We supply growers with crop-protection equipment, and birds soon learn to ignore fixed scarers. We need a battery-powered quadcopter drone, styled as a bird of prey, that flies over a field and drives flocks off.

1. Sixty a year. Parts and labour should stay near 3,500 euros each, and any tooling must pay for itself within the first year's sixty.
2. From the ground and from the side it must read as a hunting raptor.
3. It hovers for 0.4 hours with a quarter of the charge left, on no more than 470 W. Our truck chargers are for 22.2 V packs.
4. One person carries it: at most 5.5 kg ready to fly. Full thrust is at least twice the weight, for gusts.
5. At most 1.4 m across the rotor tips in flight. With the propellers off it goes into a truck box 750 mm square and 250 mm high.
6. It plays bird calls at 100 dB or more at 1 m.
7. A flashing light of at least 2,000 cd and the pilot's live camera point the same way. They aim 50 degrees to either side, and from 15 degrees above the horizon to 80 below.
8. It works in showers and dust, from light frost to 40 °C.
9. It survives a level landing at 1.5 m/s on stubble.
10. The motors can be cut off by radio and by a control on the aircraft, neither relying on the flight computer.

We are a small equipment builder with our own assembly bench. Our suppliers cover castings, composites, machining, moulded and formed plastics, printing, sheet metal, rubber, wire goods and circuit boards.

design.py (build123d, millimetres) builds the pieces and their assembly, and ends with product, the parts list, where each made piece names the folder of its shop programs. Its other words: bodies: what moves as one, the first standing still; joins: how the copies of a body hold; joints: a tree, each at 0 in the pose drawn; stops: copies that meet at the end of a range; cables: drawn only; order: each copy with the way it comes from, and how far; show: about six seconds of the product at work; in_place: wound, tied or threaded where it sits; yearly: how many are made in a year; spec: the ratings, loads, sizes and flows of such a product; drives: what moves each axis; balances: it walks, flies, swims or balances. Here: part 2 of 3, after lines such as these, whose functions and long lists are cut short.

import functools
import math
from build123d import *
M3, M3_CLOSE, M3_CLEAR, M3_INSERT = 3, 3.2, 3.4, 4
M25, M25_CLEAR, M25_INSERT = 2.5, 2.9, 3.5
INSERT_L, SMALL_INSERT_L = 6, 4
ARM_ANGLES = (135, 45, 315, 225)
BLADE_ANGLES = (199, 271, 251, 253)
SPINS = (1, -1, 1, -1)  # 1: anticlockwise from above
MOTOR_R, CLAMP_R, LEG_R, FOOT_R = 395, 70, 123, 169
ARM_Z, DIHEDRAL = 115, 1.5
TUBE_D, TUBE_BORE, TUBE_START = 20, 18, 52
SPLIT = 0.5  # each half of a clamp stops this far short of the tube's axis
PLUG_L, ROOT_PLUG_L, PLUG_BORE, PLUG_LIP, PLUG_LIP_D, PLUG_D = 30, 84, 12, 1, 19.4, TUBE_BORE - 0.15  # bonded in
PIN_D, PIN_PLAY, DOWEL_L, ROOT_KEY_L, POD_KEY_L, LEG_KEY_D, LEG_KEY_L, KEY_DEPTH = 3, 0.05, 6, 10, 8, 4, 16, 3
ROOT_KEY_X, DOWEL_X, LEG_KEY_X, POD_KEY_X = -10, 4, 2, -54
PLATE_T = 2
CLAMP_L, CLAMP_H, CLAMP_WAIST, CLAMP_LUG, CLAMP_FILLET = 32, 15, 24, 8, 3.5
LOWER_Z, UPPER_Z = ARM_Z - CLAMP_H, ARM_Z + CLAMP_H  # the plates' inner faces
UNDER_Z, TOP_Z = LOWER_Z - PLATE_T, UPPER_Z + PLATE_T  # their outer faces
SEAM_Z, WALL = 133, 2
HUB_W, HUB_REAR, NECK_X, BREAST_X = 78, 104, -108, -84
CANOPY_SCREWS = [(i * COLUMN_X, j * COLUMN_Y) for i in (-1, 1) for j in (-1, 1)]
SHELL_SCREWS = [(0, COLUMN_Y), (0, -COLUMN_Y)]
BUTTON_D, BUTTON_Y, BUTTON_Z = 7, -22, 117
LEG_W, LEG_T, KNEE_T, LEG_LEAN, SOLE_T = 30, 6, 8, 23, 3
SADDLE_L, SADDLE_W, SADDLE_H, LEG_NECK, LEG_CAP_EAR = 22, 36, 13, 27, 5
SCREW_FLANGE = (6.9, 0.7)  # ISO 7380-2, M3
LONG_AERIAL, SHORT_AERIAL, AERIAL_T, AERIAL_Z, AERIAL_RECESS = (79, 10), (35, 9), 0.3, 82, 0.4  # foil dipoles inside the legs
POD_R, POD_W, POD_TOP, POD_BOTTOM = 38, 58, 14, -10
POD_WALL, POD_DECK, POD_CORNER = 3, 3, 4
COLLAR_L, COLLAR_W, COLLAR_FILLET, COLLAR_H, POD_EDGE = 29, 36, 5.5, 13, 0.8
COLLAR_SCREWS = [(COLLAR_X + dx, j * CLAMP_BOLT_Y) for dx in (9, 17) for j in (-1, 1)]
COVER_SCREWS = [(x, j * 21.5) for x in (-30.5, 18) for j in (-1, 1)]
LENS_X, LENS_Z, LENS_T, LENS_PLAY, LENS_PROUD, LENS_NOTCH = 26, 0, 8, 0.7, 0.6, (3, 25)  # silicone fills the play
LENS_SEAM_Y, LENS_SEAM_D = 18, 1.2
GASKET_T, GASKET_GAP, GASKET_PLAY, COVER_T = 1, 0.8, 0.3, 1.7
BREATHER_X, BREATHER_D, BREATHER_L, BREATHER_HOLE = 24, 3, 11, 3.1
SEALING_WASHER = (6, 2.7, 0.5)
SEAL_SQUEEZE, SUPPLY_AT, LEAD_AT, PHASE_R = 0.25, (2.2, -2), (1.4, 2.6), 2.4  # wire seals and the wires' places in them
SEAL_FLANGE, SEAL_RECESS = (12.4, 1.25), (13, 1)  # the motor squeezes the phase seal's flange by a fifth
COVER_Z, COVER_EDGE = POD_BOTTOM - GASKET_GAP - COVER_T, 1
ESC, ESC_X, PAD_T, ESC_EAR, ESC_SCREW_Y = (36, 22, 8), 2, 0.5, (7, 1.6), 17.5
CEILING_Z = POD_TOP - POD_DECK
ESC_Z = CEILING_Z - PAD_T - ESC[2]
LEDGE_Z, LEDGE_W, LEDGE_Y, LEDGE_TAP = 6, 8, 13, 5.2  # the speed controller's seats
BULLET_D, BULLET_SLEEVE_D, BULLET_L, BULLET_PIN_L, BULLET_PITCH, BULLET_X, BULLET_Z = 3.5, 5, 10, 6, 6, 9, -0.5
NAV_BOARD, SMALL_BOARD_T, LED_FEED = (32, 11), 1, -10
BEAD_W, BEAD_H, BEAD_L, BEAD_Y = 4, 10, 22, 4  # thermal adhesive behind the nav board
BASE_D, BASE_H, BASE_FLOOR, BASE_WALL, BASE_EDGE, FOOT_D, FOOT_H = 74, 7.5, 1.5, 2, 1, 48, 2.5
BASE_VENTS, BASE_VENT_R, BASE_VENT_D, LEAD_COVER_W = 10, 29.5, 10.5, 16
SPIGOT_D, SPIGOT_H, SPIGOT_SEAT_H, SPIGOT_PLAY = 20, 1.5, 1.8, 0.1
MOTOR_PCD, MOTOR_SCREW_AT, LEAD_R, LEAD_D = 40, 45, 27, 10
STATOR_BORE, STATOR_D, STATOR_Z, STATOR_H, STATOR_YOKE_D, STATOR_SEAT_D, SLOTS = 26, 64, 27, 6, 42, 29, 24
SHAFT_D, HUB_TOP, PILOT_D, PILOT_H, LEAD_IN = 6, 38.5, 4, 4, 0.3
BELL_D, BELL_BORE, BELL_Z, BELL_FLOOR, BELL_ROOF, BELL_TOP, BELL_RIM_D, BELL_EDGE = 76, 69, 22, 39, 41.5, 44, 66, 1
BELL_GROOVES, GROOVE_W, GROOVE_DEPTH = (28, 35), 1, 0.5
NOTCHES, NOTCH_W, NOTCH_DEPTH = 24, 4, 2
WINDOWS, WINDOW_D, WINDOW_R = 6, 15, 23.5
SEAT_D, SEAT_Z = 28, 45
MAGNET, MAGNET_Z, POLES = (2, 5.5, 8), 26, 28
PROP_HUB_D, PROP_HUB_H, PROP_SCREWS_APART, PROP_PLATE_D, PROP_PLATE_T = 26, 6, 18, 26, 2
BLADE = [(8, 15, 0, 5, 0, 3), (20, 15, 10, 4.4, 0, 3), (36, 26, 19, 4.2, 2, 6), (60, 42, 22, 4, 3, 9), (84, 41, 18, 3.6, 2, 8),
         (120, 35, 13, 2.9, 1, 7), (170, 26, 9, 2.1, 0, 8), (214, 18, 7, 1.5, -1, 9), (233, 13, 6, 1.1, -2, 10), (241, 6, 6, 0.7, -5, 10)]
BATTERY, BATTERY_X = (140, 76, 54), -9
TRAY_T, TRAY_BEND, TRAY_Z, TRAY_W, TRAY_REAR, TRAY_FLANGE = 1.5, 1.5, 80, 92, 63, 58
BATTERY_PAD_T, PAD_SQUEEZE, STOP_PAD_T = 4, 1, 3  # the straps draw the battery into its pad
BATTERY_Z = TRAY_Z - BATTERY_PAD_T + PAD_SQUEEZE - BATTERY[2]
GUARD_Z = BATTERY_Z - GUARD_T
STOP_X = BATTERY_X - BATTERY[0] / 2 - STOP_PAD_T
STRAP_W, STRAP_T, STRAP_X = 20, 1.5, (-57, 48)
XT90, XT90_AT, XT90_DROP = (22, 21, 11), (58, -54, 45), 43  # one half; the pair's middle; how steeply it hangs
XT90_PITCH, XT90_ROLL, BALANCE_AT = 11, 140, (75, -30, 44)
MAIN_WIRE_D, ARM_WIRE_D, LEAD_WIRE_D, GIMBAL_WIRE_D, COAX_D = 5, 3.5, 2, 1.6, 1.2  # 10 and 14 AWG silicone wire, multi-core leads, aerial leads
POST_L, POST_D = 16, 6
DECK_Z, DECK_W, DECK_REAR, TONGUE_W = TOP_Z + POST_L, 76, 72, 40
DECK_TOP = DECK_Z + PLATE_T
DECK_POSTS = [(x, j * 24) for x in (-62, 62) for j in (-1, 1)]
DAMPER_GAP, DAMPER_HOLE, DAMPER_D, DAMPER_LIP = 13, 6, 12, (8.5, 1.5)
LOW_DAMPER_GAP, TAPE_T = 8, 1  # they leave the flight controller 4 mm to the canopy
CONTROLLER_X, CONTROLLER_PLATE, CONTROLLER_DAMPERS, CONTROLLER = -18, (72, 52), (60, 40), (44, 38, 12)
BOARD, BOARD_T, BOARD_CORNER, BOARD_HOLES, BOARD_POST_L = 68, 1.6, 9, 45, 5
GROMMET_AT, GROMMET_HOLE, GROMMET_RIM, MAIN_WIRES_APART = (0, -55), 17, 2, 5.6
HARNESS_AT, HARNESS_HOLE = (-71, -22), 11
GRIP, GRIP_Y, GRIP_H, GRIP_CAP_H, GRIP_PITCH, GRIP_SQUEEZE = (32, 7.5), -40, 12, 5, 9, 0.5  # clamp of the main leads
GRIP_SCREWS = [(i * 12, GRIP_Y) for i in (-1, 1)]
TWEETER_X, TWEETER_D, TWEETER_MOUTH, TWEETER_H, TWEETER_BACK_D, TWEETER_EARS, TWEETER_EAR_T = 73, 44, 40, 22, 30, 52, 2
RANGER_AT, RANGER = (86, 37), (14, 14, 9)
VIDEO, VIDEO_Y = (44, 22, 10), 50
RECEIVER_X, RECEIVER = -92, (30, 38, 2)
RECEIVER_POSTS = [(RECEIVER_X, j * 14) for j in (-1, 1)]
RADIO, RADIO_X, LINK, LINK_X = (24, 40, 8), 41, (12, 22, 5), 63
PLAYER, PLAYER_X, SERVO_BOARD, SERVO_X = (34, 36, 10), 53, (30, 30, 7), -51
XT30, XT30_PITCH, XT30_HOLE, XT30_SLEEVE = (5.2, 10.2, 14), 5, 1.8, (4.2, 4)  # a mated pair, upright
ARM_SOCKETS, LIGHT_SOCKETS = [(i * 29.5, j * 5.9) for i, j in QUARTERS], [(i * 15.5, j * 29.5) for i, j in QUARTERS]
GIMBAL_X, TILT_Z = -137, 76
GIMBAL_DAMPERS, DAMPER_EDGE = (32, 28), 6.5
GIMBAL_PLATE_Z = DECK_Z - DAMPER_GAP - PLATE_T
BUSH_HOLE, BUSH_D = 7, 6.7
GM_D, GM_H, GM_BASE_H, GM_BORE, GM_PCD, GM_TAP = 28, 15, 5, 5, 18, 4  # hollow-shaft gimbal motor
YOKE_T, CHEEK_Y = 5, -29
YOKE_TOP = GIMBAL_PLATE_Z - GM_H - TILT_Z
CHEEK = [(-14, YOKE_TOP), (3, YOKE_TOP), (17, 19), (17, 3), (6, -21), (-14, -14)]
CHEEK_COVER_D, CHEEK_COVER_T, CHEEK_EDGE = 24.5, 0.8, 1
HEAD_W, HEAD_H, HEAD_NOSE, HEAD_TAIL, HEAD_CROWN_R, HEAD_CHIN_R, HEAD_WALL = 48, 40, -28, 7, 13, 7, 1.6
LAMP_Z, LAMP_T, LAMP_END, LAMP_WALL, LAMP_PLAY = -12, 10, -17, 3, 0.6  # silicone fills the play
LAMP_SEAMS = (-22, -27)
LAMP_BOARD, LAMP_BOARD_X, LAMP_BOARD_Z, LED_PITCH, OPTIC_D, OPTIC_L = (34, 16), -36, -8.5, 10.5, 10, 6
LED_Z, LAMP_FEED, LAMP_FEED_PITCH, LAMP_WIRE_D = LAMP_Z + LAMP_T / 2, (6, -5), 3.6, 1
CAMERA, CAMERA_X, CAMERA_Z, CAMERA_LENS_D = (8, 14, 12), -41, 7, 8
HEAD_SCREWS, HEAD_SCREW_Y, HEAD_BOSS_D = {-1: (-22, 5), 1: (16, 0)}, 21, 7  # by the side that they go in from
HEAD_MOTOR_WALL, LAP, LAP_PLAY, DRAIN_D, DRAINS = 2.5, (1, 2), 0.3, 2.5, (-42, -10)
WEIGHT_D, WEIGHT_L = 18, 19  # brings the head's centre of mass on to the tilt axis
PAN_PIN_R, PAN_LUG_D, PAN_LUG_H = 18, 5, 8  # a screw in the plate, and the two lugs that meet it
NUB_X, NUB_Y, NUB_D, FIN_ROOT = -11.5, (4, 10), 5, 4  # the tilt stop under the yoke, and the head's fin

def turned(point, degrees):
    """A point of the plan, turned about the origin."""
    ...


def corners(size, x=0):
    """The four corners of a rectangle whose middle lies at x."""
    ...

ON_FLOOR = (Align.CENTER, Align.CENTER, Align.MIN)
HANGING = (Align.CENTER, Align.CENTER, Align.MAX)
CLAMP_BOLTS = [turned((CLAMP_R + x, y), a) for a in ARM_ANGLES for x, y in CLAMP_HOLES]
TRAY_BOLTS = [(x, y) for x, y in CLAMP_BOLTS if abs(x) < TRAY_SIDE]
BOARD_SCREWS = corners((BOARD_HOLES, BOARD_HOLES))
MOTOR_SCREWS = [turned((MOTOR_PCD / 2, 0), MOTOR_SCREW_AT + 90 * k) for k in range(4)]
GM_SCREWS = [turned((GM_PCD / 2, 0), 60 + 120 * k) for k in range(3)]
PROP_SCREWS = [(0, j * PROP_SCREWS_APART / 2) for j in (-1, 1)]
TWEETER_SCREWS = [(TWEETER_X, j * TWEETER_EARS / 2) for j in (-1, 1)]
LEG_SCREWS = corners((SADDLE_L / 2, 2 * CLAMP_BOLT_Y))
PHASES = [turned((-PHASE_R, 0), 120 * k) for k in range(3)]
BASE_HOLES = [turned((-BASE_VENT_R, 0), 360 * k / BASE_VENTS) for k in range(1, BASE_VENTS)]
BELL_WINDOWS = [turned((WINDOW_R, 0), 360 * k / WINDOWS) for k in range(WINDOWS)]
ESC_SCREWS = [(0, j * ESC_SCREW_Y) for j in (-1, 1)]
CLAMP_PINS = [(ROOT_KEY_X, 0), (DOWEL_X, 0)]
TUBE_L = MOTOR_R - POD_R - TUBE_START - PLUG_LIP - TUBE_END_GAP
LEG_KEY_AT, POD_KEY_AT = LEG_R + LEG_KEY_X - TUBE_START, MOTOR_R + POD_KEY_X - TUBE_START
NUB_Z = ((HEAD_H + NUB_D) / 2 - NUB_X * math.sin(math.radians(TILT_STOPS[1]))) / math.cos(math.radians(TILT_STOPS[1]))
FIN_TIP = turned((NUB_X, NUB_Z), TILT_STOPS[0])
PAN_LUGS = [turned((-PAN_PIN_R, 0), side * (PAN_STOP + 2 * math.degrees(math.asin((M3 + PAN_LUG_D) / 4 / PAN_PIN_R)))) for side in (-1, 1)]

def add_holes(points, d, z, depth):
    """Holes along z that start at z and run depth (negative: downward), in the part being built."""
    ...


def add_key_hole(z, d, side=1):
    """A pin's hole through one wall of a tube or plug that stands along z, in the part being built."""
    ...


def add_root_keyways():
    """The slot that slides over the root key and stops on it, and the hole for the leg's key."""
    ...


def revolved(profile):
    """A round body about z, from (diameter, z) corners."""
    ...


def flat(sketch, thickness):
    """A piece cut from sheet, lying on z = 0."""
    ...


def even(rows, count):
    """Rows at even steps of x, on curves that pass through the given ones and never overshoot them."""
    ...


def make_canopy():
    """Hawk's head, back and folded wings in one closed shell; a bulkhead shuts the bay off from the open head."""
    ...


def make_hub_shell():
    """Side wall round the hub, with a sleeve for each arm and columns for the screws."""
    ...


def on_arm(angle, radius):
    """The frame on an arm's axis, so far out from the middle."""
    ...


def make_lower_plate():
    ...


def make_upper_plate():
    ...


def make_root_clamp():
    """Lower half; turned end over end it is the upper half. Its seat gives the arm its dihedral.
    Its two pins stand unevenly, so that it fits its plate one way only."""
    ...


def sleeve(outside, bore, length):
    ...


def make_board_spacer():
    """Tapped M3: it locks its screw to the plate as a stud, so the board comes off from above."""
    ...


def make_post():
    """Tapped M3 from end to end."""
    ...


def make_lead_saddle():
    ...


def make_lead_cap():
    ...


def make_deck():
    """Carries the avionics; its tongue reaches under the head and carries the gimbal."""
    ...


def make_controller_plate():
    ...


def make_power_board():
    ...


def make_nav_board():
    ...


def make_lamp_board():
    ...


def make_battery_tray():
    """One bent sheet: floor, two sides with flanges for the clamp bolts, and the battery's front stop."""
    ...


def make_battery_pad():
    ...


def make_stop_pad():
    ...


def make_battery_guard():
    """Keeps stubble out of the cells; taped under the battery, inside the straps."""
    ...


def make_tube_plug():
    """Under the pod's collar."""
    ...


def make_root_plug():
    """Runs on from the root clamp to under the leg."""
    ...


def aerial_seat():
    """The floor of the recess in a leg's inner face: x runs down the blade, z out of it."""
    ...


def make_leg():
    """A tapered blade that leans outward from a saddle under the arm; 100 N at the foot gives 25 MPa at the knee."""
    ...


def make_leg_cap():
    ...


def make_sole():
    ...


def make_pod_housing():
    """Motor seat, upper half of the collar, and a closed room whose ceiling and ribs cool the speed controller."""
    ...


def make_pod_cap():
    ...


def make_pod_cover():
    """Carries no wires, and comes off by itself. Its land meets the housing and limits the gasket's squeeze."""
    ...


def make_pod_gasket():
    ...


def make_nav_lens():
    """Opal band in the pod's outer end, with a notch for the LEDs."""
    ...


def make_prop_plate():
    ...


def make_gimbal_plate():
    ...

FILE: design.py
def make_yoke():
    """Hangs on the pan motor and carries the tilt motor on its cheek; two lugs above stop the pan, a nub below the tilt."""
    outside = Plane.XZ.offset(YOKE_T - CHEEK_Y)
    with BuildPart() as part:
        with BuildSketch(outside) as cheek:
            Polygon(*CHEEK, align=None)
            fillet([v for v in cheek.vertices() if v.Y < YOKE_TOP - 1], 4)
        extrude(amount=YOKE_T, dir=(0, 1, 0))
        chamfer(part.faces().sort_by(Axis.Y)[0].edges(), CHEEK_EDGE)
        with BuildSketch(Plane.XY.offset(YOKE_TOP)):
            Circle(GM_D / 2)
            Polygon((CHEEK[0][0], 0), (CHEEK[0][0], CHEEK_Y), (CHEEK[1][0], CHEEK_Y), (GM_D / 2 - 1, -4), align=None)
            for x, y in PAN_LUGS:
                with Locations((x / 2, y / 2)):
                    SlotCenterToCenter(PAN_PIN_R, PAN_LUG_D + 2, rotation=math.degrees(math.atan2(y, x)))
        extrude(amount=YOKE_T, dir=(0, 0, -1))
        with Locations(*[(x, y, YOKE_TOP) for x, y in PAN_LUGS]):
            Cylinder(PAN_LUG_D / 2, PAN_LUG_H, align=ON_FLOOR)
        with BuildSketch(Plane.XZ.offset(-NUB_Y[0])):
            with Locations((NUB_X, NUB_Z)):
                Circle(NUB_D / 2)
                Rectangle(NUB_D - 1, YOKE_TOP - NUB_Z, align=(Align.CENTER, Align.MIN))
        extrude(amount=NUB_Y[0] - NUB_Y[1])
        with BuildSketch(Plane.YZ.offset(CHEEK[0][0])):
            Polygon((CHEEK_Y, YOKE_TOP - YOKE_T), (CHEEK_Y + 7, YOKE_TOP - YOKE_T), (CHEEK_Y, YOKE_TOP - YOKE_T - 7), align=None)
        extrude(amount=10, dir=(1, 0, 0))
        add_holes([(0, 0)], GM_BORE + 1, YOKE_TOP, -YOKE_T)
        add_holes(GM_SCREWS, M25_CLEAR, YOKE_TOP, -YOKE_T)
        add_holes(GM_SCREWS, 5.2, YOKE_TOP - HEAD_MOTOR_WALL, -YOKE_T)
        for d, depth in ((M25_CLEAR, YOKE_T), (5.2, YOKE_T - HEAD_MOTOR_WALL)):
            with BuildSketch(outside):
                with Locations(*GM_SCREWS):
                    Circle(d / 2)
            extrude(amount=-depth, mode=Mode.SUBTRACT)
        with BuildSketch(outside):
            Circle(CHEEK_COVER_D / 2 + LAP_PLAY)
        extrude(amount=-CHEEK_COVER_T, mode=Mode.SUBTRACT)
        with BuildSketch(Plane.XZ.offset(-CHEEK_Y)):  # cable groove
            with Locations((0, 12)):
                SlotOverall(30, 4, rotation=90)
        extrude(amount=3.2, mode=Mode.SUBTRACT)
    return part.part


def make_cheek_cover():
    """Lies flush in the cheek, over the tilt motor's screws."""
    with BuildSketch() as sketch:
        Circle(CHEEK_COVER_D / 2)
    return flat(sketch, CHEEK_COVER_T)


def head_plan(grow=0):
    with BuildSketch() as sketch:
        with Locations((HEAD_NOSE, 0)):
            Circle(HEAD_W / 2 + grow)
            Rectangle(HEAD_H - HEAD_NOSE, HEAD_W + 2 * grow, align=(Align.MIN, Align.CENTER))
    return sketch.sketch


def head_body(wall=0):
    """Round nose, and a barrel behind the tilt axis."""
    half = HEAD_H / 2 - wall
    with BuildPart() as part:
        extrude(head_plan(-wall), half, both=True)
        rim = lambda k: [e for e in part.edges().group_by(Axis.Z)[k] if e.center().X < HEAD_H - 1]
        fillet(rim(-1), HEAD_CROWN_R - wall)
        fillet(rim(0), HEAD_CHIN_R - wall)
        with BuildSketch(Plane.XZ):
            with Locations((HEAD_TAIL, 0)):
                Rectangle(2 * HEAD_H, 2 * HEAD_H, align=(Align.MIN, Align.CENTER))
                Circle(half + 0.01, mode=Mode.SUBTRACT)
        extrude(amount=HEAD_W, both=True, mode=Mode.SUBTRACT)
    return part.part


def add_cross_pin(at, d, start, end, mode=Mode.SUBTRACT):
    """A cylinder along y, in the part being built."""
    with Locations((at[0], (start + end) / 2, at[1])):
        Cylinder(d / 2, abs(end - start), rotation=(90, 0, 0), mode=mode)


@functools.cache
def head_room():
    with BuildPart() as part:
        add(head_body(HEAD_WALL))
        add_cross_pin((0, 0), GM_D + 1.5 + 2 * HEAD_WALL, -HEAD_W, CHEEK_Y + GM_H + HEAD_MOTOR_WALL)
        for side, at in HEAD_SCREWS.items():
            add_cross_pin(at, HEAD_BOSS_D + 0.6, -HEAD_W, HEAD_W)
        with Locations((CAMERA_X + CAMERA[0], 0, CAMERA_Z - CAMERA[2] / 2)):  # the camera's shelf
            Box(HEAD_W, 2 * HEAD_W, 2 * HEAD_WALL, align=(Align.MAX, Align.CENTER, Align.MAX), mode=Mode.SUBTRACT)
        with Locations((LAMP_BOARD_X + SMALL_BOARD_T / 2, 0, LAMP_BOARD_Z - LAMP_BOARD[1] / 2 + 1)):  # the lamp board's rail
            Box(SMALL_BOARD_T + 2 * HEAD_WALL, 2 * HEAD_W, HEAD_H, align=HANGING, mode=Mode.SUBTRACT)
    return part.part


def head_lap():
    """Tongue under the seam along the head's top."""
    thick, wide = LAP
    with BuildPart() as part:
        for wall, way in ((HEAD_WALL / 2, Align.MAX), (HEAD_WALL + LAP_PLAY, Align.MIN)):
            with Locations((0, 0, CAMERA_Z + CAMERA[2] / 2 + 2)):
                strip = Box(4 * HEAD_W, wide, HEAD_H, align=(Align.CENTER, way, Align.MIN), mode=Mode.PRIVATE)
            add(head_body(wall) & strip)
        add(head_body(HEAD_WALL + LAP_PLAY + thick), mode=Mode.SUBTRACT)
        split(bisect_by=Plane.YZ.offset(HEAD_TAIL + 5), keep=Keep.BOTTOM)
    return part.part


def head_shell(side):
    """One half of the lamp head. The left one has the tilt motor's pocket and a lap under the seam; the right one the weight's room and the fin."""
    with BuildPart() as part:
        add(head_body())
        add(head_room(), mode=Mode.SUBTRACT)
        add_cross_pin((0, 0), GM_D + 1.5, -HEAD_W, CHEEK_Y + GM_H)
        add_cross_pin((0, 0), GM_BORE + 1, -HEAD_W, 0)
        for at in GM_SCREWS:
            add_cross_pin(at, M25_CLEAR, -HEAD_W, 0)
        for way, at in HEAD_SCREWS.items():
            add_cross_pin(at, M25_CLEAR, 0, way * HEAD_W)
            add_cross_pin(at, 5.2, way * HEAD_SCREW_Y, way * HEAD_W)
            add_cross_pin(at, M25_INSERT, 0, -way * (SMALL_INSERT_L + 2))
        with Locations((LAMP_END, 0, LED_Z)):
            Box(HEAD_W, 2 * HEAD_W, LAMP_T + LAMP_PLAY, align=(Align.MAX, Align.CENTER, Align.CENTER), mode=Mode.SUBTRACT)
        with Locations((LAMP_BOARD_X - LAP_PLAY, 0, LAMP_BOARD_Z)):
            Box(SMALL_BOARD_T + LAP_PLAY, *(size + LAP_PLAY for size in LAMP_BOARD), align=(Align.MIN, Align.CENTER, Align.CENTER), mode=Mode.SUBTRACT)
        with Locations((CAMERA_X - CAMERA[0], 0, CAMERA_Z)):
            Cylinder(CAMERA_LENS_D / 2 + LAP_PLAY, 10, rotation=(0, 90, 0), mode=Mode.SUBTRACT)
        add_holes([(x, 0) for x in DRAINS], DRAIN_D, LAMP_Z, -HEAD_H)
        split(bisect_by=Plane.XZ, keep=Keep.TOP if side < 0 else Keep.BOTTOM)
        if side < 0:
            add(head_lap())
        else:
            add_cross_pin(HEAD_SCREWS[1], HEAD_BOSS_D + 1, 0, WEIGHT_L)
            with BuildSketch(Plane.XZ.offset(-NUB_Y[0])):
                root, top, tip = HEAD_TAIL + HEAD_H / 2 - HEAD_WALL / 2, FIN_TIP[1] - NUB_D / 2, FIN_TIP[0] + 1.5
                Polygon((root, -FIN_ROOT), (tip, 0), (tip, top), (root, top), align=None)
            extrude(amount=NUB_Y[0] - NUB_Y[1])
    return part.part


def make_head_left():
    return head_shell(-1)


def make_head_right():
    return head_shell(1)


def make_lamp_lens():
    """Green band round the nose, flush with it, and of even thickness so that the beam passes unspread."""
    with BuildSketch() as sketch:
        add(head_plan())
        add(head_plan(-LAMP_WALL), mode=Mode.SUBTRACT)
        split(bisect_by=Plane.YZ.offset(LAMP_END), keep=Keep.BOTTOM)
        with Locations(*[(x, j * HEAD_W / 2) for x in LAMP_SEAMS for j in (-1, 1)]):
            Circle(LENS_SEAM_D / 2, mode=Mode.SUBTRACT)
    return flat(sketch, LAMP_T)


def make_balance_weight():
    return sleeve(WEIGHT_D, M25_CLEAR, WEIGHT_L)


# ================================================================ bought parts
def airfoil(radius, chord, angle, thickness, lead, rise):
    """A cambered blade section; the leading edge is toward +y."""
    def point(u, side):
        half = 5 * thickness * (0.297 * math.sqrt(u) - 0.126 * u - 0.352 * u ** 2 + 0.284 * u ** 3 - 0.103 * u ** 4) + 0.15 * u
        y, z = turned(((0.42 - u) * chord, side * half + 0.16 * chord * u * (1 - u) * min(angle / 12, 1)), angle)
        return Vector(radius, y + lead, z + rise)

    stations = (1, 0.75, 0.5, 0.28, 0.12, 0.03)
    points = [point(u, 1) for u in stations] + [point(0, 0)] + [point(u, -1) for u in stations[::-1]]
    return Wire([Edge.make_spline(points, parameters=list(range(len(points)))), Edge.make_line(points[-1], points[0])])


def make_propeller_ccw():
    blade = Solid.make_loft([airfoil(*row) for row in even(BLADE, 24)])
    with BuildPart() as part:
        Cylinder(PROP_HUB_D / 2, PROP_HUB_H, align=ON_FLOOR)
        with PolarLocations(0, 2):
            add(blade)
        add_holes([(0, 0)], PILOT_D, 0, PROP_HUB_H)
        add_holes([(0, 0)], PROP_PLATE_D + 0.6, PROP_HUB_H, PROP_HUB_H)
        add_holes(PROP_SCREWS, M3_CLOSE, 0, PROP_HUB_H)
    return part.part


def make_propeller_cw():
    return mirror(make_propeller_ccw(), Plane.XZ)


def make_arm_tube():
    with BuildPart() as part:
        add(sleeve(TUBE_D, TUBE_BORE, TUBE_L))
        add_root_keyways()
        add_key_hole(POD_KEY_AT, PIN_D, -1)
    return part.part


def make_motor_base():
    """Its foot holds the dish clear of the pod: air comes in all round, and rain runs out."""
    top, dish, spigot = POD_TOP + BASE_H, POD_TOP + FOOT_H, SPIGOT_D - SPIGOT_PLAY
    with BuildPart() as part:
        add(revolved([(0, POD_TOP - SPIGOT_H), (spigot - 2 * LEAD_IN, POD_TOP - SPIGOT_H), (spigot, POD_TOP - SPIGOT_H + LEAD_IN), (spigot, POD_TOP),
                      (FOOT_D, POD_TOP), (FOOT_D, dish), (BASE_D - 2 * BASE_EDGE, dish), (BASE_D, dish + BASE_EDGE), (BASE_D, top),
                      (BASE_D - 2 * BASE_WALL, top), (BASE_D - 2 * BASE_WALL, dish + BASE_FLOOR), (FOOT_D, dish + BASE_FLOOR), (FOOT_D, top),
                      (STATOR_SEAT_D, top), (STATOR_SEAT_D, STATOR_Z), (STATOR_BORE, STATOR_Z), (STATOR_BORE, HUB_TOP),
                      (SHAFT_D + 0.05, HUB_TOP), (SHAFT_D + 0.05, dish), (0, dish)]))
        with BuildSketch(Plane.XZ):  # sloping cover of the leads
            Polygon((-FOOT_D / 2 + 2, POD_TOP), (-FOOT_D / 2 + 2, top - 1), (-BASE_D / 2, top - 1), (-BASE_D / 2 - 5, POD_TOP), align=None)
        extrude(amount=LEAD_COVER_W / 2, both=True)
        add_holes(BASE_HOLES, BASE_VENT_D, dish, BASE_FLOOR)
        add_holes([(-LEAD_R, 0)], LEAD_D, POD_TOP, BASE_H)
        add_holes(MOTOR_SCREWS, M3, POD_TOP, BASE_H)
    return part.part


def make_bell():
    """With its magnets and shaft; the windows in its roof let the air out, and the pilot centres the propeller."""
    tip, pilot = SEAT_Z + PILOT_H, PILOT_D - 0.05
    grooves = [corner for z in BELL_GROOVES for corner in ((BELL_D, z), (BELL_D - 2 * GROOVE_DEPTH, z), (BELL_D - 2 * GROOVE_DEPTH, z + GROOVE_W), (BELL_D, z + GROOVE_W))]
    with BuildPart() as part:
        add(revolved([(0, POD_TOP + FOOT_H + 0.05), (SHAFT_D, POD_TOP + FOOT_H + 0.05), (SHAFT_D, BELL_FLOOR), (BELL_BORE, BELL_FLOOR), (BELL_BORE, BELL_Z),
                      (BELL_D - 2 * LEAD_IN, BELL_Z), (BELL_D, BELL_Z + LEAD_IN), *grooves, (BELL_D, BELL_TOP - BELL_EDGE), (BELL_D - 2 * BELL_EDGE, BELL_TOP),
                      (BELL_RIM_D, BELL_TOP), (BELL_RIM_D, BELL_ROOF), (SEAT_D, BELL_ROOF), (SEAT_D, SEAT_Z), (pilot, SEAT_Z),
                      (pilot, tip - LEAD_IN), (pilot - 2 * LEAD_IN, tip), (0, tip)]))
        with Locations((0, 0, MAGNET_Z)):
            with PolarLocations(BELL_BORE / 2 + 0.1, POLES):
                Box(*MAGNET, align=(Align.MAX, Align.CENTER, Align.MIN))
        with Locations((0, 0, BELL_TOP)):
            with PolarLocations((BELL_RIM_D + BELL_D) / 4, NOTCHES):
                Box(BELL_D - BELL_RIM_D, NOTCH_W, NOTCH_DEPTH, align=HANGING, mode=Mode.SUBTRACT)
        add_holes(BELL_WINDOWS, WINDOW_D, BELL_FLOOR, BELL_ROOF - BELL_FLOOR)
        add_holes(PROP_SCREWS, M3, BELL_FLOOR, SEAT_Z - BELL_FLOOR)
    return part.part


def make_stator():
    """Laminations with a coil on each tooth."""
    with BuildPart() as part:
        Cylinder(STATOR_YOKE_D / 2, STATOR_H, align=ON_FLOOR)
        with BuildSketch():
            with PolarLocations(STATOR_D / 2 - 6, SLOTS):
                Rectangle(11, 2.4)
            with PolarLocations(STATOR_D / 2 - 0.7, SLOTS):
                Rectangle(1.1, 6.4)
        extrude(amount=STATOR_H)
        with Locations((0, 0, STATOR_H / 2)):
            with PolarLocations(STATOR_D / 2 - 5.9, SLOTS):
                Box(8, 5.2, STATOR_H + 5)
        add_holes([(0, 0)], STATOR_BORE, 0, STATOR_H)
    return part.part


def make_speed_controller():
    """Potted, with its heat spreader on top, two ears, and three sockets for the motor's plugs underneath."""
    with BuildPart() as part:
        add(Pos(ESC_X, 0, ESC_Z) * module(ESC))
        with BuildSketch(Plane.XY.offset(LEDGE_Z)):
            SlotCenterToCenter(2 * ESC_SCREW_Y, ESC_EAR[0], rotation=90)
        extrude(amount=-ESC_EAR[1])
        add_holes(ESC_SCREWS, M25_CLEAR, LEDGE_Z, -ESC_EAR[1])
        with Locations((BULLET_X, 0, ESC_Z)):
            Box(BULLET_L, 3 * BULLET_PITCH, 2 * (ESC_Z - BULLET_Z), align=(Align.MIN, Align.CENTER, Align.MAX))
        with Locations(*[(BULLET_X, k * BULLET_PITCH, BULLET_Z) for k in (-1, 0, 1)]):
            Cylinder(BULLET_D / 2, BULLET_PIN_L + 1, rotation=(0, 90, 0), align=ON_FLOOR, mode=Mode.SUBTRACT)
    return part.part


def make_thermal_adhesive():
    """Fillet that leads the nav board's heat from its back into the pod's ceiling."""
    back = LENS_X - SMALL_BOARD_T
    with BuildPart() as part:
        with BuildSketch(Plane.XZ.offset(-BEAD_Y)):
            Polygon((back, CEILING_Z), (back - BEAD_W, CEILING_Z), (back, CEILING_Z - BEAD_H), align=None)
        extrude(amount=BEAD_L / 2, both=True)
    return part.part


def make_phase_plug():
    """Sprung pin, and the sleeved cup that the motor's lead is soldered in."""
    return revolved([(0, -BULLET_L), (BULLET_SLEEVE_D, -BULLET_L), (BULLET_SLEEVE_D, 0), (BULLET_D, 0), (BULLET_D, BULLET_PIN_L - 0.5),
                     (BULLET_D - 1, BULLET_PIN_L), (0, BULLET_PIN_L)])


def make_arm_connector():
    """XT30U socket on the board with the arm's keyed plug in it; the plug passes the tube's bore."""
    with BuildPart() as part:
        Box(*XT30, align=ON_FLOOR)
        chamfer(part.edges().filter_by(Axis.Z).group_by(Axis.Y)[0], 1.5)
        with GridLocations(0, XT30_PITCH, 1, 2):
            Cylinder(XT30_SLEEVE[0] / 2, XT30[2] + XT30_SLEEVE[1], align=ON_FLOOR)
            Cylinder(XT30_HOLE / 2 - 0.05, BOARD_T + 1, align=HANGING)
    return part.part


def make_aerial(size):
    with BuildPart() as part:
        Box(*size, AERIAL_T, align=(Align.MIN, Align.CENTER, Align.MIN))
    return part.part


def make_collimator():
    """Stands over its LED on a ring foot."""
    return revolved([(5.4, 0), (7, 0), (OPTIC_D, OPTIC_L - 1), (OPTIC_D, OPTIC_L), (0, OPTIC_L), (0, 2.8), (5.4, 2.8)])


def make_gimbal_stator():
    with BuildPart() as part:
        add(sleeve(GM_D, GM_BORE, GM_BASE_H))
        add(sleeve(10, GM_BORE, GM_BASE_H + 4))
        add_holes(GM_SCREWS, M25, 0, GM_TAP)
    return part.part


def make_gimbal_rotor():
    with BuildPart() as part:
        with Locations((0, 0, GM_BASE_H + 0.4)):
            add(sleeve(GM_D, GM_BORE, GM_H - GM_BASE_H - 0.4))
        add_holes([(0, 0)], 10.05, GM_BASE_H, 4.05)
        add_holes(GM_SCREWS, M25, GM_H, -GM_TAP)
    return part.part


def make_camera():
    with BuildPart() as part:
        Box(*CAMERA)
        Cylinder(CAMERA_LENS_D / 2, 11.5, rotation=(0, -90, 0), align=ON_FLOOR)
    return part.part


def make_damper(gap):
    """Hollow silicone ball whose two necks button into plates."""
    lip_d, lip_t = DAMPER_LIP
    half = [(3.5, -PLATE_T - lip_t), (lip_d - 2, -PLATE_T - lip_t), (lip_d, -PLATE_T), (DAMPER_HOLE, -PLATE_T), (DAMPER_HOLE, 0),
            (lip_d + 1, 0), (lip_d + 1, 0.09 * gap), (lip_d - 1, 0.15 * gap), (DAMPER_D - 1.5, 0.28 * gap), (DAMPER_D, 0.42 * gap)]
    return revolved(half + [(d, gap - z) for d, z in half[::-1]] + [(3.5, 0.85 * gap), (DAMPER_D - 3, gap / 2), (3.5, 0.15 * gap)])


def make_arm_seal():
    """Rubber insert in the pod's wall, at its free size; it grips the arm's four wires, and is slit to take them with their plugs on."""
    with BuildPart() as part:
        Cylinder(PLUG_BORE / 2 + SEAL_SQUEEZE, POD_WALL, align=ON_FLOOR)
        for (y, z), d in ((SUPPLY_AT, ARM_WIRE_D), (LEAD_AT, LEAD_WIRE_D)):
            add_holes([(-z, -y), (-z, y)], d, 0, POD_WALL)
    return part.part


def make_phase_seal():
    """Lines the holes in pod and motor base, and its flange seals between them."""
    with BuildPart() as part:
        Cylinder(LEAD_D / 2, POD_DECK + FOOT_H, align=ON_FLOOR)
        Cylinder(LEAD_D / 2 + SEAL_SQUEEZE, POD_DECK - SEAL_RECESS[1], align=ON_FLOOR)
        with Locations((0, 0, POD_DECK - SEAL_RECESS[1] / 2)):
            Cylinder(SEAL_FLANGE[0] / 2, SEAL_FLANGE[1])
        add_holes(PHASES, ARM_WIRE_D, 0, POD_DECK + FOOT_H)
    return part.part


def make_breather():
    """Porous: evens out the pod's pressure and keeps rain out."""
    return revolved([(0, 0), (0, -BREATHER_L), (BREATHER_D - 1, -BREATHER_L), (BREATHER_D, 1 - BREATHER_L), (BREATHER_D, 0)])


def make_grommet(hole):
    wall, rim = PLATE_T, GROMMET_RIM
    bore, lip, high = hole - 2 * rim, hole + 2 * rim, 0.75 * rim
    return revolved([(bore, -high), (lip - rim, -high), (lip, 0), (hole, 0), (hole, wall), (lip, wall), (lip - rim, wall + high), (bore, wall + high)])


def make_cable_bush():
    return revolved([(GM_BORE, 0), (BUSH_D, 0), (BUSH_D, PLATE_T), (BUSH_HOLE + 2, PLATE_T), (BUSH_HOLE + 2, PLATE_T + 1), (BUSH_HOLE, PLATE_T + 1), (GM_BORE, PLATE_T - 1)])


def module(size, radius=1.5):
    """A cased or sleeved unit, standing on z = 0."""
    with BuildPart() as part:
        Box(*size, align=ON_FLOOR)
        fillet(part.edges().filter_by(Axis.Z), radius)
        chamfer(part.edges().group_by(Axis.Z)[-1], min(0.5, size[2] / 4))
    return part.part


def make_flight_controller():
    with BuildPart() as part:
        add(module(CONTROLLER, 4))
        with Locations((0, 0, CONTROLLER[2] / 2)):  # sockets along both sides
            with GridLocations(11, CONTROLLER[1], 3, 2):
                Box(9, 2, 4, mode=Mode.SUBTRACT)
    return part.part


def make_satellite_receiver():
    with BuildPart() as part:
        add(module(RECEIVER, 4))
        Box(20, 20, 9, align=ON_FLOOR)
        add_holes([(0, y) for x, y in RECEIVER_POSTS], M3_CLOSE, 0, RECEIVER[2])
    return part.part


def make_tweeter():
    with BuildPart() as part:
        with BuildSketch():
            SlotCenterToCenter(TWEETER_EARS, 8, rotation=90)
        extrude(amount=TWEETER_EAR_T)
        add(revolved([(0, 0), (TWEETER_D, 0), (TWEETER_D, TWEETER_EAR_T + 1), (TWEETER_BACK_D, TWEETER_H / 2), (TWEETER_BACK_D, TWEETER_H), (0, TWEETER_H)]))
        Cone(TWEETER_MOUTH / 2, 4, TWEETER_H - 6, align=ON_FLOOR, mode=Mode.SUBTRACT)
        add_holes([(0, y) for x, y in TWEETER_SCREWS], M3_CLOSE, 0, TWEETER_EAR_T)
    return part.part


def make_button():
    with BuildPart() as part:
        add(revolved([(0, -14), (9.5, -14), (9.5, -4), (BUTTON_D, -4), (BUTTON_D, 3), (4, 3), (4, 8), (0, 8)]))
        with Locations((0, 0, -14)):
            with GridLocations(4.5, 0, 2, 1):
                Box(1.5, 0.6, 5.1, align=HANGING)
    return part.part


def make_button_nut():
    with BuildPart() as part:
        extrude(hexagon(10), 1.8)
        add_holes([(0, 0)], BUTTON_D, 0, 1.8)
    return part.part


def make_battery():
    with BuildPart() as part:
        Box(*BATTERY, align=ON_FLOOR)
        fillet(part.edges(), 3)
    return part.part


def make_strap():
    """Round the battery and its guard, and over the tray's floor."""
    height = TRAY_Z + TRAY_T - GUARD_Z
    with BuildPart() as part:
        for grow, mode in ((STRAP_T, Mode.ADD), (0, Mode.SUBTRACT)):
            with BuildSketch(Plane.YZ) as loop:
                with Locations((0, height / 2)):
                    Rectangle(BATTERY[1] + 2 * grow, height + 2 * grow)
                fillet(loop.vertices().group_by(Axis.Y)[0], 3 + grow)
                if grow:
                    fillet(loop.vertices().group_by(Axis.Y)[-1], grow)
            extrude(amount=STRAP_W / 2, both=True, mode=mode)
    return part.part


def make_power_connector():
    """XT90-S plug and socket, mated along x, each with its wire cap."""
    length, width, thick = XT90
    with BuildPart() as part:
        Box(length - 7, width, thick, align=(Align.MIN, Align.CENTER, Align.CENTER))
        chamfer(part.edges().filter_by(Axis.X).group_by(Axis.Y)[-1], 3)
        with Locations((length - 7, 0, 0)):
            with GridLocations(0, XT90_PITCH, 1, 2):
                Cylinder(4.4, 7, rotation=(0, 90, 0), align=ON_FLOOR)
        with Locations((8, 0, 0)):  # finger grips
            with GridLocations(3, 0, 3, 1):
                with Locations((0, -1, thick / 2), (0, -1, -thick / 2)):
                    Box(1.2, 12, 1, mode=Mode.SUBTRACT)
        chamfer(part.faces().sort_by(Axis.X)[0].edges(), 0.4)
        mirror(about=Plane.YZ)
        with GridLocations(0, XT90_PITCH, 1, 2):
            Cylinder(MAIN_WIRE_D / 2, 2 * length, rotation=(0, 90, 0), mode=Mode.SUBTRACT)
    return part.part


def hexagon(across):
    with BuildSketch() as sketch:
        RegularPolygon(across / 2, 6, major_radius=False)
    return sketch.sketch


def make_screw(d, length, button=False):
    """ISO 4762 cap screw or ISO 7380 button head."""
    head = {(M3, False): (5.5, 3, 2.5), (M25, False): (4.5, 2.5, 2), (M3, True): (5.7, 1.65, 2), (M25, True): (4.7, 1.4, 1.5)}
    across, high, key = head[d, button]
    crown = [(across, 0.25), (0.88 * across, 0.45 * high), (key + 0.6, high)] if button else [(across, 0.9 * high), (0.91 * across, high)]
    with BuildPart() as part:
        add(revolved([(0, -length), (0.77 * d, -length), (d, 0.12 * d - length), (d, 0), (across, 0), *crown, (0, high)]))
        extrude(Pos(0, 0, high) * hexagon(key), -0.55 * high, mode=Mode.SUBTRACT)
    return part.part


def make_flanged_screw(length):
    """ISO 7380-2: the flange spreads the load on nylon."""
    across, high = SCREW_FLANGE
    with BuildPart() as part:
        add(make_screw(M3, length, button=True))
        Cylinder(across / 2, high, align=ON_FLOOR)
    return part.part


def make_pin(d, length):
    return revolved([(0, 0), (0.8 * d, 0), (d, 0.1 * d), (d, length - 0.1 * d), (0.8 * d, length), (0, length)])


def make_lock_nut():
    with BuildPart() as part:
        extrude(hexagon(5.5), 2.4)
        with Locations((0, 0, 2.4)):
            Cone(2.6, 2.2, 1.6, align=ON_FLOOR)
        add_holes([(0, 0)], M3, 0, 4)
    return part.part


def make_insert(d, length):
    return revolved([(d, 0), (d, -length), (d + 1, -length), (d + 1, 0)])


# ================================================================ places
FLIP, ALONG = Rot(180, 0, 0), Rot(0, 90, 0)
ROOTS = [Rot(0, 0, a) * Pos(CLAMP_R, 0, ARM_Z) for a in ARM_ANGLES]
TUBES = [on_arm(a, TUBE_START) for a in ARM_ANGLES]
LEGS = [on_arm(a, LEG_R) for a in ARM_ANGLES]
PODS = [on_arm(a, MOTOR_R) for a in ARM_ANGLES]
ROTORS = [pod * Rot(0, 0, blade - a) for pod, blade, a in zip(PODS, BLADE_ANGLES, ARM_ANGLES)]
GIMBAL = Pos(GIMBAL_X, 0, TILT_Z)
PAN_MOTOR = Pos(GIMBAL_X, 0, GIMBAL_PLATE_Z) * FLIP
TILT_MOTOR = GIMBAL * Pos(0, CHEEK_Y, 0) * Rot(-90, 0, 0)
HEAD_FIXINGS = [GIMBAL * Pos(x, 0, z) * Rot(-90 * side, 0, 0) for side, (x, z) in HEAD_SCREWS.items()]
LAMP_SEAT = GIMBAL * Pos(LAMP_BOARD_X + SMALL_BOARD_T, 0, LAMP_BOARD_Z) * Rot(0, -90, -90)
XT90_PAIR = Pos(XT90_AT) * Rot(0, XT90_DROP, 0) * Rot(XT90_ROLL, 0, 0)
BOARD_Z = LOWER_Z + BOARD_POST_L
BOARD_TOP, CONTROLLER_Z = BOARD_Z + BOARD_T, DECK_TOP + LOW_DAMPER_GAP + PLATE_T + TAPE_T
UPPER_ROOTS = [root * Rot(0, 180, 0) for root in ROOTS]
AERIALS = [leg * Location(aerial_seat()) for leg in LEGS]
LINK_LEGS = (0, 2, 3)  # the video link's aerial and the control receiver's two; the telemetry radio's is in the rear right leg
GRIP_Z = LOWER_Z + GRIP_H


def at(points, z):
    return [Pos(x, y, z) for x, y in points]

if __name__ == "__main__":
    root_clamp, tube, tube_plug, post, damper = make_root_clamp(), make_arm_tube(), make_tube_plug(), make_post(), make_damper(DAMPER_GAP)
    root_plug, low_damper, short_aerial = make_root_plug(), make_damper(LOW_DAMPER_GAP), make_aerial(SHORT_AERIAL)
    arm_connector, collimator, adhesive = make_arm_connector(), make_collimator(), make_thermal_adhesive()
    leg, leg_cap, sole, board_spacer, strap = make_leg(), make_leg_cap(), make_sole(), make_board_spacer(), make_strap()
    housing, pod_cap, cover, gasket = make_pod_housing(), make_pod_cap(), make_pod_cover(), make_pod_gasket()
    nav_lens, nav_board, esc, thermal_pad = make_nav_lens(), make_nav_board(), make_speed_controller(), module((*ESC[:2], PAD_T))
    base, stator, bell, phase_plug = make_motor_base(), make_stator(), make_bell(), make_phase_plug()
    dowel, root_key, pod_key, leg_key = make_pin(PIN_D, DOWEL_L), make_pin(PIN_D, ROOT_KEY_L), make_pin(PIN_D, POD_KEY_L), make_pin(LEG_KEY_D, LEG_KEY_L)
    ccw, cw, prop_plate = make_propeller_ccw(), make_propeller_cw(), make_prop_plate()
    gimbal_stator, gimbal_rotor = make_gimbal_stator(), make_gimbal_rotor()
    phase_seal, arm_seal, sealing_washer, breather = make_phase_seal(), make_arm_seal(), sleeve(*SEALING_WASHER), make_breather()
    nut, insert, small_insert = make_lock_nut(), make_insert(M3, INSERT_L), make_insert(M25, SMALL_INSERT_L)
    m3 = {length: make_screw(M3, length) for length in (8, 10, 14, 20, 25, 40)}
    m25 = {length: make_screw(M25, length) for length in (6, 25)}
    button_head = {length: make_screw(M3, length, button=True) for length in (8, 14)}
    cover_screw, gimbal_screw, leg_screw = make_screw(M25, 8, button=True), make_screw(M25, 6, button=True), make_flanged_screw(12)

    assembly = Compound(children=[
        Pos(0, 0, UNDER_Z) * make_lower_plate(),  # Lower plate-1
        Pos(0, 0, UPPER_Z) * make_upper_plate(),  # Upper plate-1
        Pos(0, 0, 0) * make_hub_shell(),  # Hub shell-1
        Pos(0, 0, 0) * make_canopy(),  # Canopy-1
        *[place * FLIP * insert for place in at(SHELL_SCREWS, LOWER_Z)],  # Shell insert
        *[place * FLIP * m3[8] for place in at(SHELL_SCREWS, UNDER_Z)],  # Shell screw
        *[place * FLIP * insert for place in at(CANOPY_SCREWS, SEAM_Z)],  # Canopy insert
        *[place * FLIP * m3[40] for place in at(CANOPY_SCREWS, UNDER_Z)],  # Canopy screw
        *[root * root_clamp for root in ROOTS + UPPER_ROOTS],  # Root clamp
        *[root * Pos(ROOT_KEY_X, 0, -CLAMP_H - PLATE_T) * root_key for root in ROOTS],  # Root key
        *[root * Pos(DOWEL_X, 0, -CLAMP_H - PLATE_T) * dowel for root in ROOTS],  # Clamp dowel
        *[root * hole * dowel for root in UPPER_ROOTS for hole in at(CLAMP_PINS, -CLAMP_H - PLATE_T)],  # Clamp dowel
        *[Pos(x, y, UNDER_Z - TRAY_T * ((x, y) in TRAY_BOLTS)) * FLIP * m3[40] for x, y in CLAMP_BOLTS],  # Clamp bolt
        *[place * nut for place in at(CLAMP_BOLTS, TOP_Z)],  # Clamp nut
        *[place * ALONG * tube for place in TUBES],  # Arm tube
        *[place * ALONG * root_plug for place in TUBES],  # Root plug
        *[place * Pos(TUBE_L, 0, 0) * Rot(0, -90, 0) * tube_plug for place in TUBES],  # Tube plug
        *[place * leg for place in LEGS],  # Leg
        *[place * leg_cap for place in LEGS],  # Leg cap
        *[Rot(0, 0, a) * Pos(FOOT_R - SOLE_T * math.tan(math.radians(LEG_LEAN)), 0, 0) * sole for a in ARM_ANGLES],  # Sole
        *[place * hole * insert for place in LEGS for hole in at(LEG_SCREWS, -SPLIT)],  # Leg insert
        *[place * hole * leg_screw for place in LEGS for hole in at(LEG_SCREWS, SPLIT + LEG_CAP_EAR)],  # Leg screw
        *[place * Pos(LEG_KEY_X, 0, KEY_DEPTH - TUBE_D / 2) * FLIP * leg_key for place in LEGS],  # Leg key
        AERIALS[1] * make_aerial(LONG_AERIAL),  # Telemetry aerial-1
        *[AERIALS[k] * short_aerial for k in LINK_LEGS],  # Link aerial
        *[pod * housing for pod in PODS],  # Pod housing
        *[pod * pod_cap for pod in PODS],  # Pod cap
        *[pod * hole * FLIP * m3[20] for pod in PODS for hole in at(COLLAR_SCREWS, -COLLAR_H)],  # Collar screw
        *[pod * Pos(POD_KEY_X, 0, POD_TOP) * FLIP * pod_key for pod in PODS],  # Pod key
        *[pod * cover for pod in PODS],  # Pod cover
        *[pod * Pos(0, 0, POD_BOTTOM - (GASKET_GAP + GASKET_T) / 2) * gasket for pod in PODS],  # Pod gasket
        *[pod * hole * FLIP * sealing_washer for pod in PODS for hole in at(COVER_SCREWS, COVER_Z)],  # Sealing washer
        *[pod * hole * FLIP * cover_screw for pod in PODS for hole in at(COVER_SCREWS, COVER_Z - SEALING_WASHER[2])],  # Cover screw
        *[pod * Pos(BREATHER_X, 0, POD_BOTTOM) * breather for pod in PODS],  # Breather
        *[pod * Pos(-POD_R, 0, 0) * ALONG * arm_seal for pod in PODS],  # Arm seal
        *[pod * Pos(ESC_X, 0, CEILING_Z) * FLIP * thermal_pad for pod in PODS],  # Thermal pad
        *[pod * esc for pod in PODS],  # Speed controller
        *[pod * hole * FLIP * m25[6] for pod in PODS for hole in at(ESC_SCREWS, LEDGE_Z - ESC_EAR[1])],  # Controller screw
        *[pod * Pos(BULLET_X, k * BULLET_PITCH, BULLET_Z) * ALONG * phase_plug for pod in PODS for k in (-1, 0, 1)],  # Phase plug
        *[pod * Pos(0, 0, LENS_Z) * nav_lens for pod in PODS],  # Nav lens
        *[pod * Pos(LENS_X - SMALL_BOARD_T, 0, LENS_Z + LENS_T / 2) * Rot(0, 90, 90) * nav_board for pod in PODS],  # Nav board
        *[pod * adhesive for pod in PODS],  # Thermal adhesive
        *[pod * base for pod in PODS],  # Motor base
        *[pod * hole * FLIP * m3[10] for pod in PODS for hole in at(MOTOR_SCREWS, CEILING_Z)],  # Motor screw
        *[pod * Pos(-LEAD_R, 0, CEILING_Z) * phase_seal for pod in PODS],  # Phase seal
        *[pod * Pos(0, 0, STATOR_Z) * stator for pod in PODS],  # Stator
        *[rotor * bell for rotor in ROTORS],  # Bell
        *[rotor * Pos(0, 0, SEAT_Z) * ccw for rotor, spin in zip(ROTORS, SPINS) if spin > 0],  # Propeller CCW
        *[rotor * Pos(0, 0, SEAT_Z) * cw for rotor, spin in zip(ROTORS, SPINS) if spin < 0],  # Propeller CW
        *[rotor * Pos(0, 0, SEAT_Z + PROP_HUB_H) * prop_plate for rotor in ROTORS],  # Prop plate
        *[rotor * hole * button_head[14] for rotor in ROTORS for hole in at(PROP_SCREWS, SEAT_Z + PROP_HUB_H + PROP_PLATE_T)],  # Prop screw
        Pos(0, 0, 0) * make_battery_tray(),  # Battery tray-1
        Pos(BATTERY_X + 2, 0, TRAY_Z - BATTERY_PAD_T) * make_battery_pad(),  # Battery pad-1
        Pos(STOP_X, 0, BATTERY_Z + BATTERY[2] / 2) * ALONG * make_stop_pad(),  # Stop pad-1
        Pos(BATTERY_X, 0, BATTERY_Z) * make_battery(),  # Battery-1
        Pos(BATTERY_X, 0, GUARD_Z) * make_battery_guard(),  # Battery guard-1
        *[Pos(x, 0, GUARD_Z) * strap for x in STRAP_X],  # Strap
        XT90_PAIR * make_power_connector(),  # Power connector-1
        Pos(BALANCE_AT) * Rot(0, 180, 0) * module((6, 19, 9), 1),  # Balance plug-1
        Pos(*GROMMET_AT, UNDER_Z) * make_grommet(GROMMET_HOLE),  # Grommet-1
        Pos(*HARNESS_AT, UNDER_Z) * make_grommet(HARNESS_HOLE),  # Harness grommet-1
        Pos(0, GRIP_Y, GRIP_Z) * make_lead_saddle(),  # Lead saddle-1
        Pos(0, GRIP_Y, GRIP_Z) * FLIP * make_lead_cap(),  # Lead cap-1
        *[place * FLIP * m3[25] for place in at(GRIP_SCREWS, UNDER_Z)],  # Saddle screw
        *[place * nut for place in at(GRIP_SCREWS, GRIP_Z + GRIP_CAP_H)],  # Saddle nut
        Pos(0, 0, BOARD_Z) * make_power_board(),  # Power board-1
        *[Pos(x, y, BOARD_TOP) * Rot(0, 0, 180 * (y < 0)) * arm_connector for x, y in ARM_SOCKETS],  # Arm connector
        *[place * board_spacer for place in at(BOARD_SCREWS, LOWER_Z)],  # Board spacer
        *[place * FLIP * m3[14] for place in at(BOARD_SCREWS, UNDER_Z)],  # Board screw
        *[place * nut for place in at(BOARD_SCREWS, BOARD_TOP)],  # Board nut
        Pos(TWEETER_X, 0, LOWER_Z) * make_tweeter(),  # Tweeter-1
        *[place * FLIP * m3[10] for place in at(TWEETER_SCREWS, UNDER_Z)],  # Tweeter screw
        *[place * nut for place in at(TWEETER_SCREWS, LOWER_Z + TWEETER_EAR_T)],  # Tweeter nut
        Pos(*RANGER_AT, LOWER_Z) * module(RANGER),  # Rangefinder-1
        Pos(HUB_REAR, BUTTON_Y, BUTTON_Z) * ALONG * make_button(),  # Arming button-1
        Pos(HUB_REAR, BUTTON_Y, BUTTON_Z) * ALONG * make_button_nut(),  # Button nut-1
        Pos(PLAYER_X, 0, TOP_Z) * module(PLAYER),  # Call player-1
        Pos(SERVO_X, 0, TOP_Z) * module(SERVO_BOARD),  # Gimbal controller-1
        Pos(0, VIDEO_Y, TOP_Z) * module(VIDEO),  # Video transmitter-1
        *[place * post for place in at(DECK_POSTS, TOP_Z) + at(RECEIVER_POSTS, DECK_TOP)],  # Post
        *[place * FLIP * button_head[8] for place in at(DECK_POSTS, UPPER_Z) + at(RECEIVER_POSTS, DECK_Z)],  # Post screw
        *[place * button_head[8] for place in at(DECK_POSTS, DECK_TOP) + at(RECEIVER_POSTS, DECK_TOP + POST_L + RECEIVER[2])],  # Deck screw
        Pos(0, 0, DECK_Z) * make_deck(),  # Deck-1
        Pos(RECEIVER_X, 0, DECK_TOP + POST_L) * make_satellite_receiver(),  # Satellite receiver-1
        Pos(RADIO_X, 0, DECK_TOP) * module(RADIO),  # Telemetry radio-1
        Pos(LINK_X, 0, DECK_TOP) * module(LINK),  # Control receiver-1
        *[place * low_damper for place in at(corners(CONTROLLER_DAMPERS, CONTROLLER_X), DECK_TOP)],  # Controller damper
        *[place * damper for place in at(corners(GIMBAL_DAMPERS, GIMBAL_X), DECK_Z - DAMPER_GAP)],  # Damper
        Pos(CONTROLLER_X, 0, DECK_TOP + LOW_DAMPER_GAP) * make_controller_plate(),  # Controller plate-1
        Pos(CONTROLLER_X, 0, CONTROLLER_Z - TAPE_T) * module((*CONTROLLER[:2], TAPE_T), 4),  # Controller tape-1
        Pos(CONTROLLER_X, 0, CONTROLLER_Z) * make_flight_controller(),  # Flight controller-1
        Pos(GIMBAL_X, 0, GIMBAL_PLATE_Z) * make_gimbal_plate(),  # Gimbal plate-1
        Pos(GIMBAL_X, 0, GIMBAL_PLATE_Z) * make_cable_bush(),  # Cable bush-1
        Pos(GIMBAL_X - PAN_PIN_R, 0, GIMBAL_PLATE_Z + PLATE_T) * button_head[14],  # Pan stop-1
        Pos(GIMBAL_X - PAN_PIN_R, 0, GIMBAL_PLATE_Z) * FLIP * nut,  # Stop nut-1
        *[motor * gimbal_stator for motor in (PAN_MOTOR, TILT_MOTOR)],  # Gimbal stator
        *[motor * gimbal_rotor for motor in (PAN_MOTOR, TILT_MOTOR)],  # Gimbal rotor
        *[PAN_MOTOR * hole * FLIP * make_screw(M25, 5) for hole in at(GM_SCREWS, -PLATE_T)],  # Pan screw
        *[PAN_MOTOR * hole * gimbal_screw for hole in at(GM_SCREWS, GM_H + HEAD_MOTOR_WALL)],  # Gimbal screw
        *[TILT_MOTOR * hole * FLIP * gimbal_screw for hole in at(GM_SCREWS, -HEAD_MOTOR_WALL)],  # Gimbal screw
        *[TILT_MOTOR * hole * gimbal_screw for hole in at(GM_SCREWS, GM_H + HEAD_MOTOR_WALL)],  # Gimbal screw
        GIMBAL * make_yoke(),  # Yoke-1
        TILT_MOTOR * Pos(0, 0, -YOKE_T) * make_cheek_cover(),  # Cheek cover-1
        GIMBAL * make_head_left(),  # Head left-1
        GIMBAL * make_head_right(),  # Head right-1
        *[place * small_insert for place in HEAD_FIXINGS],  # Head insert
        *[place * Pos(0, 0, HEAD_SCREW_Y) * m25[25] for place in HEAD_FIXINGS],  # Head screw
        HEAD_FIXINGS[1] * make_balance_weight(),  # Balance weight-1
        GIMBAL * Pos(0, 0, LAMP_Z) * make_lamp_lens(),  # Lamp lens-1
        LAMP_SEAT * make_lamp_board(),  # Lamp board-1
        *[GIMBAL * Pos(LAMP_BOARD_X, k * LED_PITCH, LED_Z) * Rot(0, -90, 0) * collimator for k in (-1, 0, 1)],  # Collimator
        GIMBAL * Pos(CAMERA_X, 0, CAMERA_Z) * make_camera(),  # Camera-1
    ])


# ================================================================ product
UP, DOWN, FORE, AFT, LEFT, RIGHT = (0, 0, 1), (0, 0, -1), (-1, 0, 0), (1, 0, 0), (0, -1, 0), (0, 1, 0)
ARMS = range(4)
ROTOR_NAMES = ("front right rotor", "rear right rotor", "rear left rotor", "front left rotor")
PROPELLERS = ("Propeller CCW-1", "Propeller CW-1", "Propeller CCW-2", "Propeller CW-2")
MOTOR_PARTS = ("Motor base", "Stator", "Bell")
FULL_RPM, THRUST = 5000, 27  # the speed controllers' limit, and one rotor's newtons there


def point(frame, p):
    return [round(v, 3) for v in (frame * Pos(p)).position]


def way(frame, d):
    return [round(v, 5) for v in ((frame * Pos(d)).position - frame.position).normalized()]


def copies(name, k, count=1):
    """The k-th set of so many copies of a piece."""
    return [f"{name}-{k * count + i + 1}" for i in range(count)]


def one(name, k):
    return f"{name}-{k + 1}"


def put(names, direction=None, travel=30, frame=Location()):
    names = [names] if isinstance(names, str) else names
    return {"put": names, "from": way(frame, direction), "travel": travel} if direction else {"put": names}


def group(name, *steps):
    return {"group": name, "steps": list(steps)}


def made(folder, material, finish, **more):
    return {"folder": folder, "material": material, "finish": finish, **more}


def bought(name, finish, material, grams, **more):
    return {"bought": name, "finish": finish, "material": material, "grams": grams, **more}


def tapped(points, d, pitch, start, end):
    return [{"male": False, "d": d, "pitch": pitch, "from": [x, y, start], "to": [x, y, end]} for x, y in points]


def cable(d, colour, *through):
    """through: (frame, point, direction), and the body's name if it moves."""
    return {"d": d, "finish": f"{colour} plastic", "through": [[body[0] if body else "frame", point(frame, p), way(frame, heading)] for frame, p, heading, *body in through]}


def pod_steps(k):
    """Builds one pod; all its wires are laid and plugged from below before the cover goes on."""
    pod = PODS[k]
    return [
        group(f"cover {k + 1}", put(one("Pod cover", k)), put(one("Breather", k), DOWN, 15, pod), put(one("Pod gasket", k), UP, 10, pod)),
        group(f"pod {k + 1}", put(one("Pod housing", k)), put(one("Pod key", k), UP, 12, pod), put(one("Nav lens", k), AFT, 20, pod), put(one("Nav board", k), DOWN, 30, pod),
              {"put": [one("Thermal adhesive", k)], "in_place": "poured"},
              put(one("Phase seal", k), UP, 10, pod), put([one(part, k) for part in MOTOR_PARTS], UP, 20, pod), put(copies("Motor screw", k, 4), DOWN, 40, pod),
              put(one("Thermal pad", k), DOWN, 30, pod), put(one("Speed controller", k), DOWN, 30, pod), put(copies("Controller screw", k, 2), DOWN, 30, pod),
              {"put": copies("Phase plug", k, 3), "path": [[v * length for v in way(pod, d)] for d, length in ((FORE, BULLET_PIN_L + 1), (DOWN, 20))]},
              put(one("Arm seal", k), FORE, 40, pod),
              put(f"@cover {k + 1}", DOWN, 20, pod), put(copies("Sealing washer", k, 4), DOWN, 10, pod), put(copies("Cover screw", k, 4), DOWN, 15, pod)),
        put(f"@pod {k + 1}", UP, 30, pod), put(one("Pod cap", k), DOWN, 20, pod), put(copies("Collar screw", k, 4), DOWN, 25, pod)]


def clamp_pins(k):
    """The pins of a clamp half; halves 0 to 3 are the lower ones."""
    return [one("Root key", k), one("Clamp dowel", k)] if k < 4 else copies("Clamp dowel", k - 2, 2)


def clamp_steps(k):
    return [group(f"clamp {k + 1}", put(one("Root clamp", k)), put(clamp_pins(k), DOWN if k < 4 else UP, 12)), put(f"@clamp {k + 1}", UP, 30)]


def tube_steps(k):
    return [group(f"arm {k + 1}", put(one("Arm tube", k)), put(one("Root plug", k), FORE, ROOT_PLUG_L + 5, TUBES[k]), put(one("Tube plug", k), AFT, PLUG_L + 5, TUBES[k])),
            put(f"@arm {k + 1}", AFT, 70, TUBES[k])]


def aerial(k):
    return one("Link aerial", LINK_LEGS.index(k)) if k in LINK_LEGS else "Telemetry aerial-1"


def leg_steps(k):
    return [group(f"leg {k + 1}", put(one("Leg", k)), put(copies("Leg insert", k, 4), UP, 10, LEGS[k]), put(one("Leg key", k), UP, 25, LEGS[k]),
                  put(aerial(k), UP, 10, AERIALS[k]), put(one("Sole", k), DOWN, 10)),
            put(f"@leg {k + 1}", DOWN, 20, LEGS[k]), put(one("Leg cap", k), UP, 20, LEGS[k]), put(copies("Leg screw", k, 4), UP, 20, LEGS[k])]


def bolt_steps(through_tray):
    """Bolts and nuts of the root clamps: those that hold the tray too, or the others."""
    which = [i for i, bolt in enumerate(CLAMP_BOLTS) if (bolt in TRAY_BOLTS) == through_tray]
    return [put([one("Clamp bolt", i) for i in which], DOWN, 45), put([one("Clamp nut", i) for i in which], UP, 25)]


def propeller_steps(k):
    return [put(PROPELLERS[k], UP, 15, PODS[k]), put(one("Prop plate", k), UP, 15, PODS[k]), put(copies("Prop screw", k, 2), UP, 20, PODS[k])]
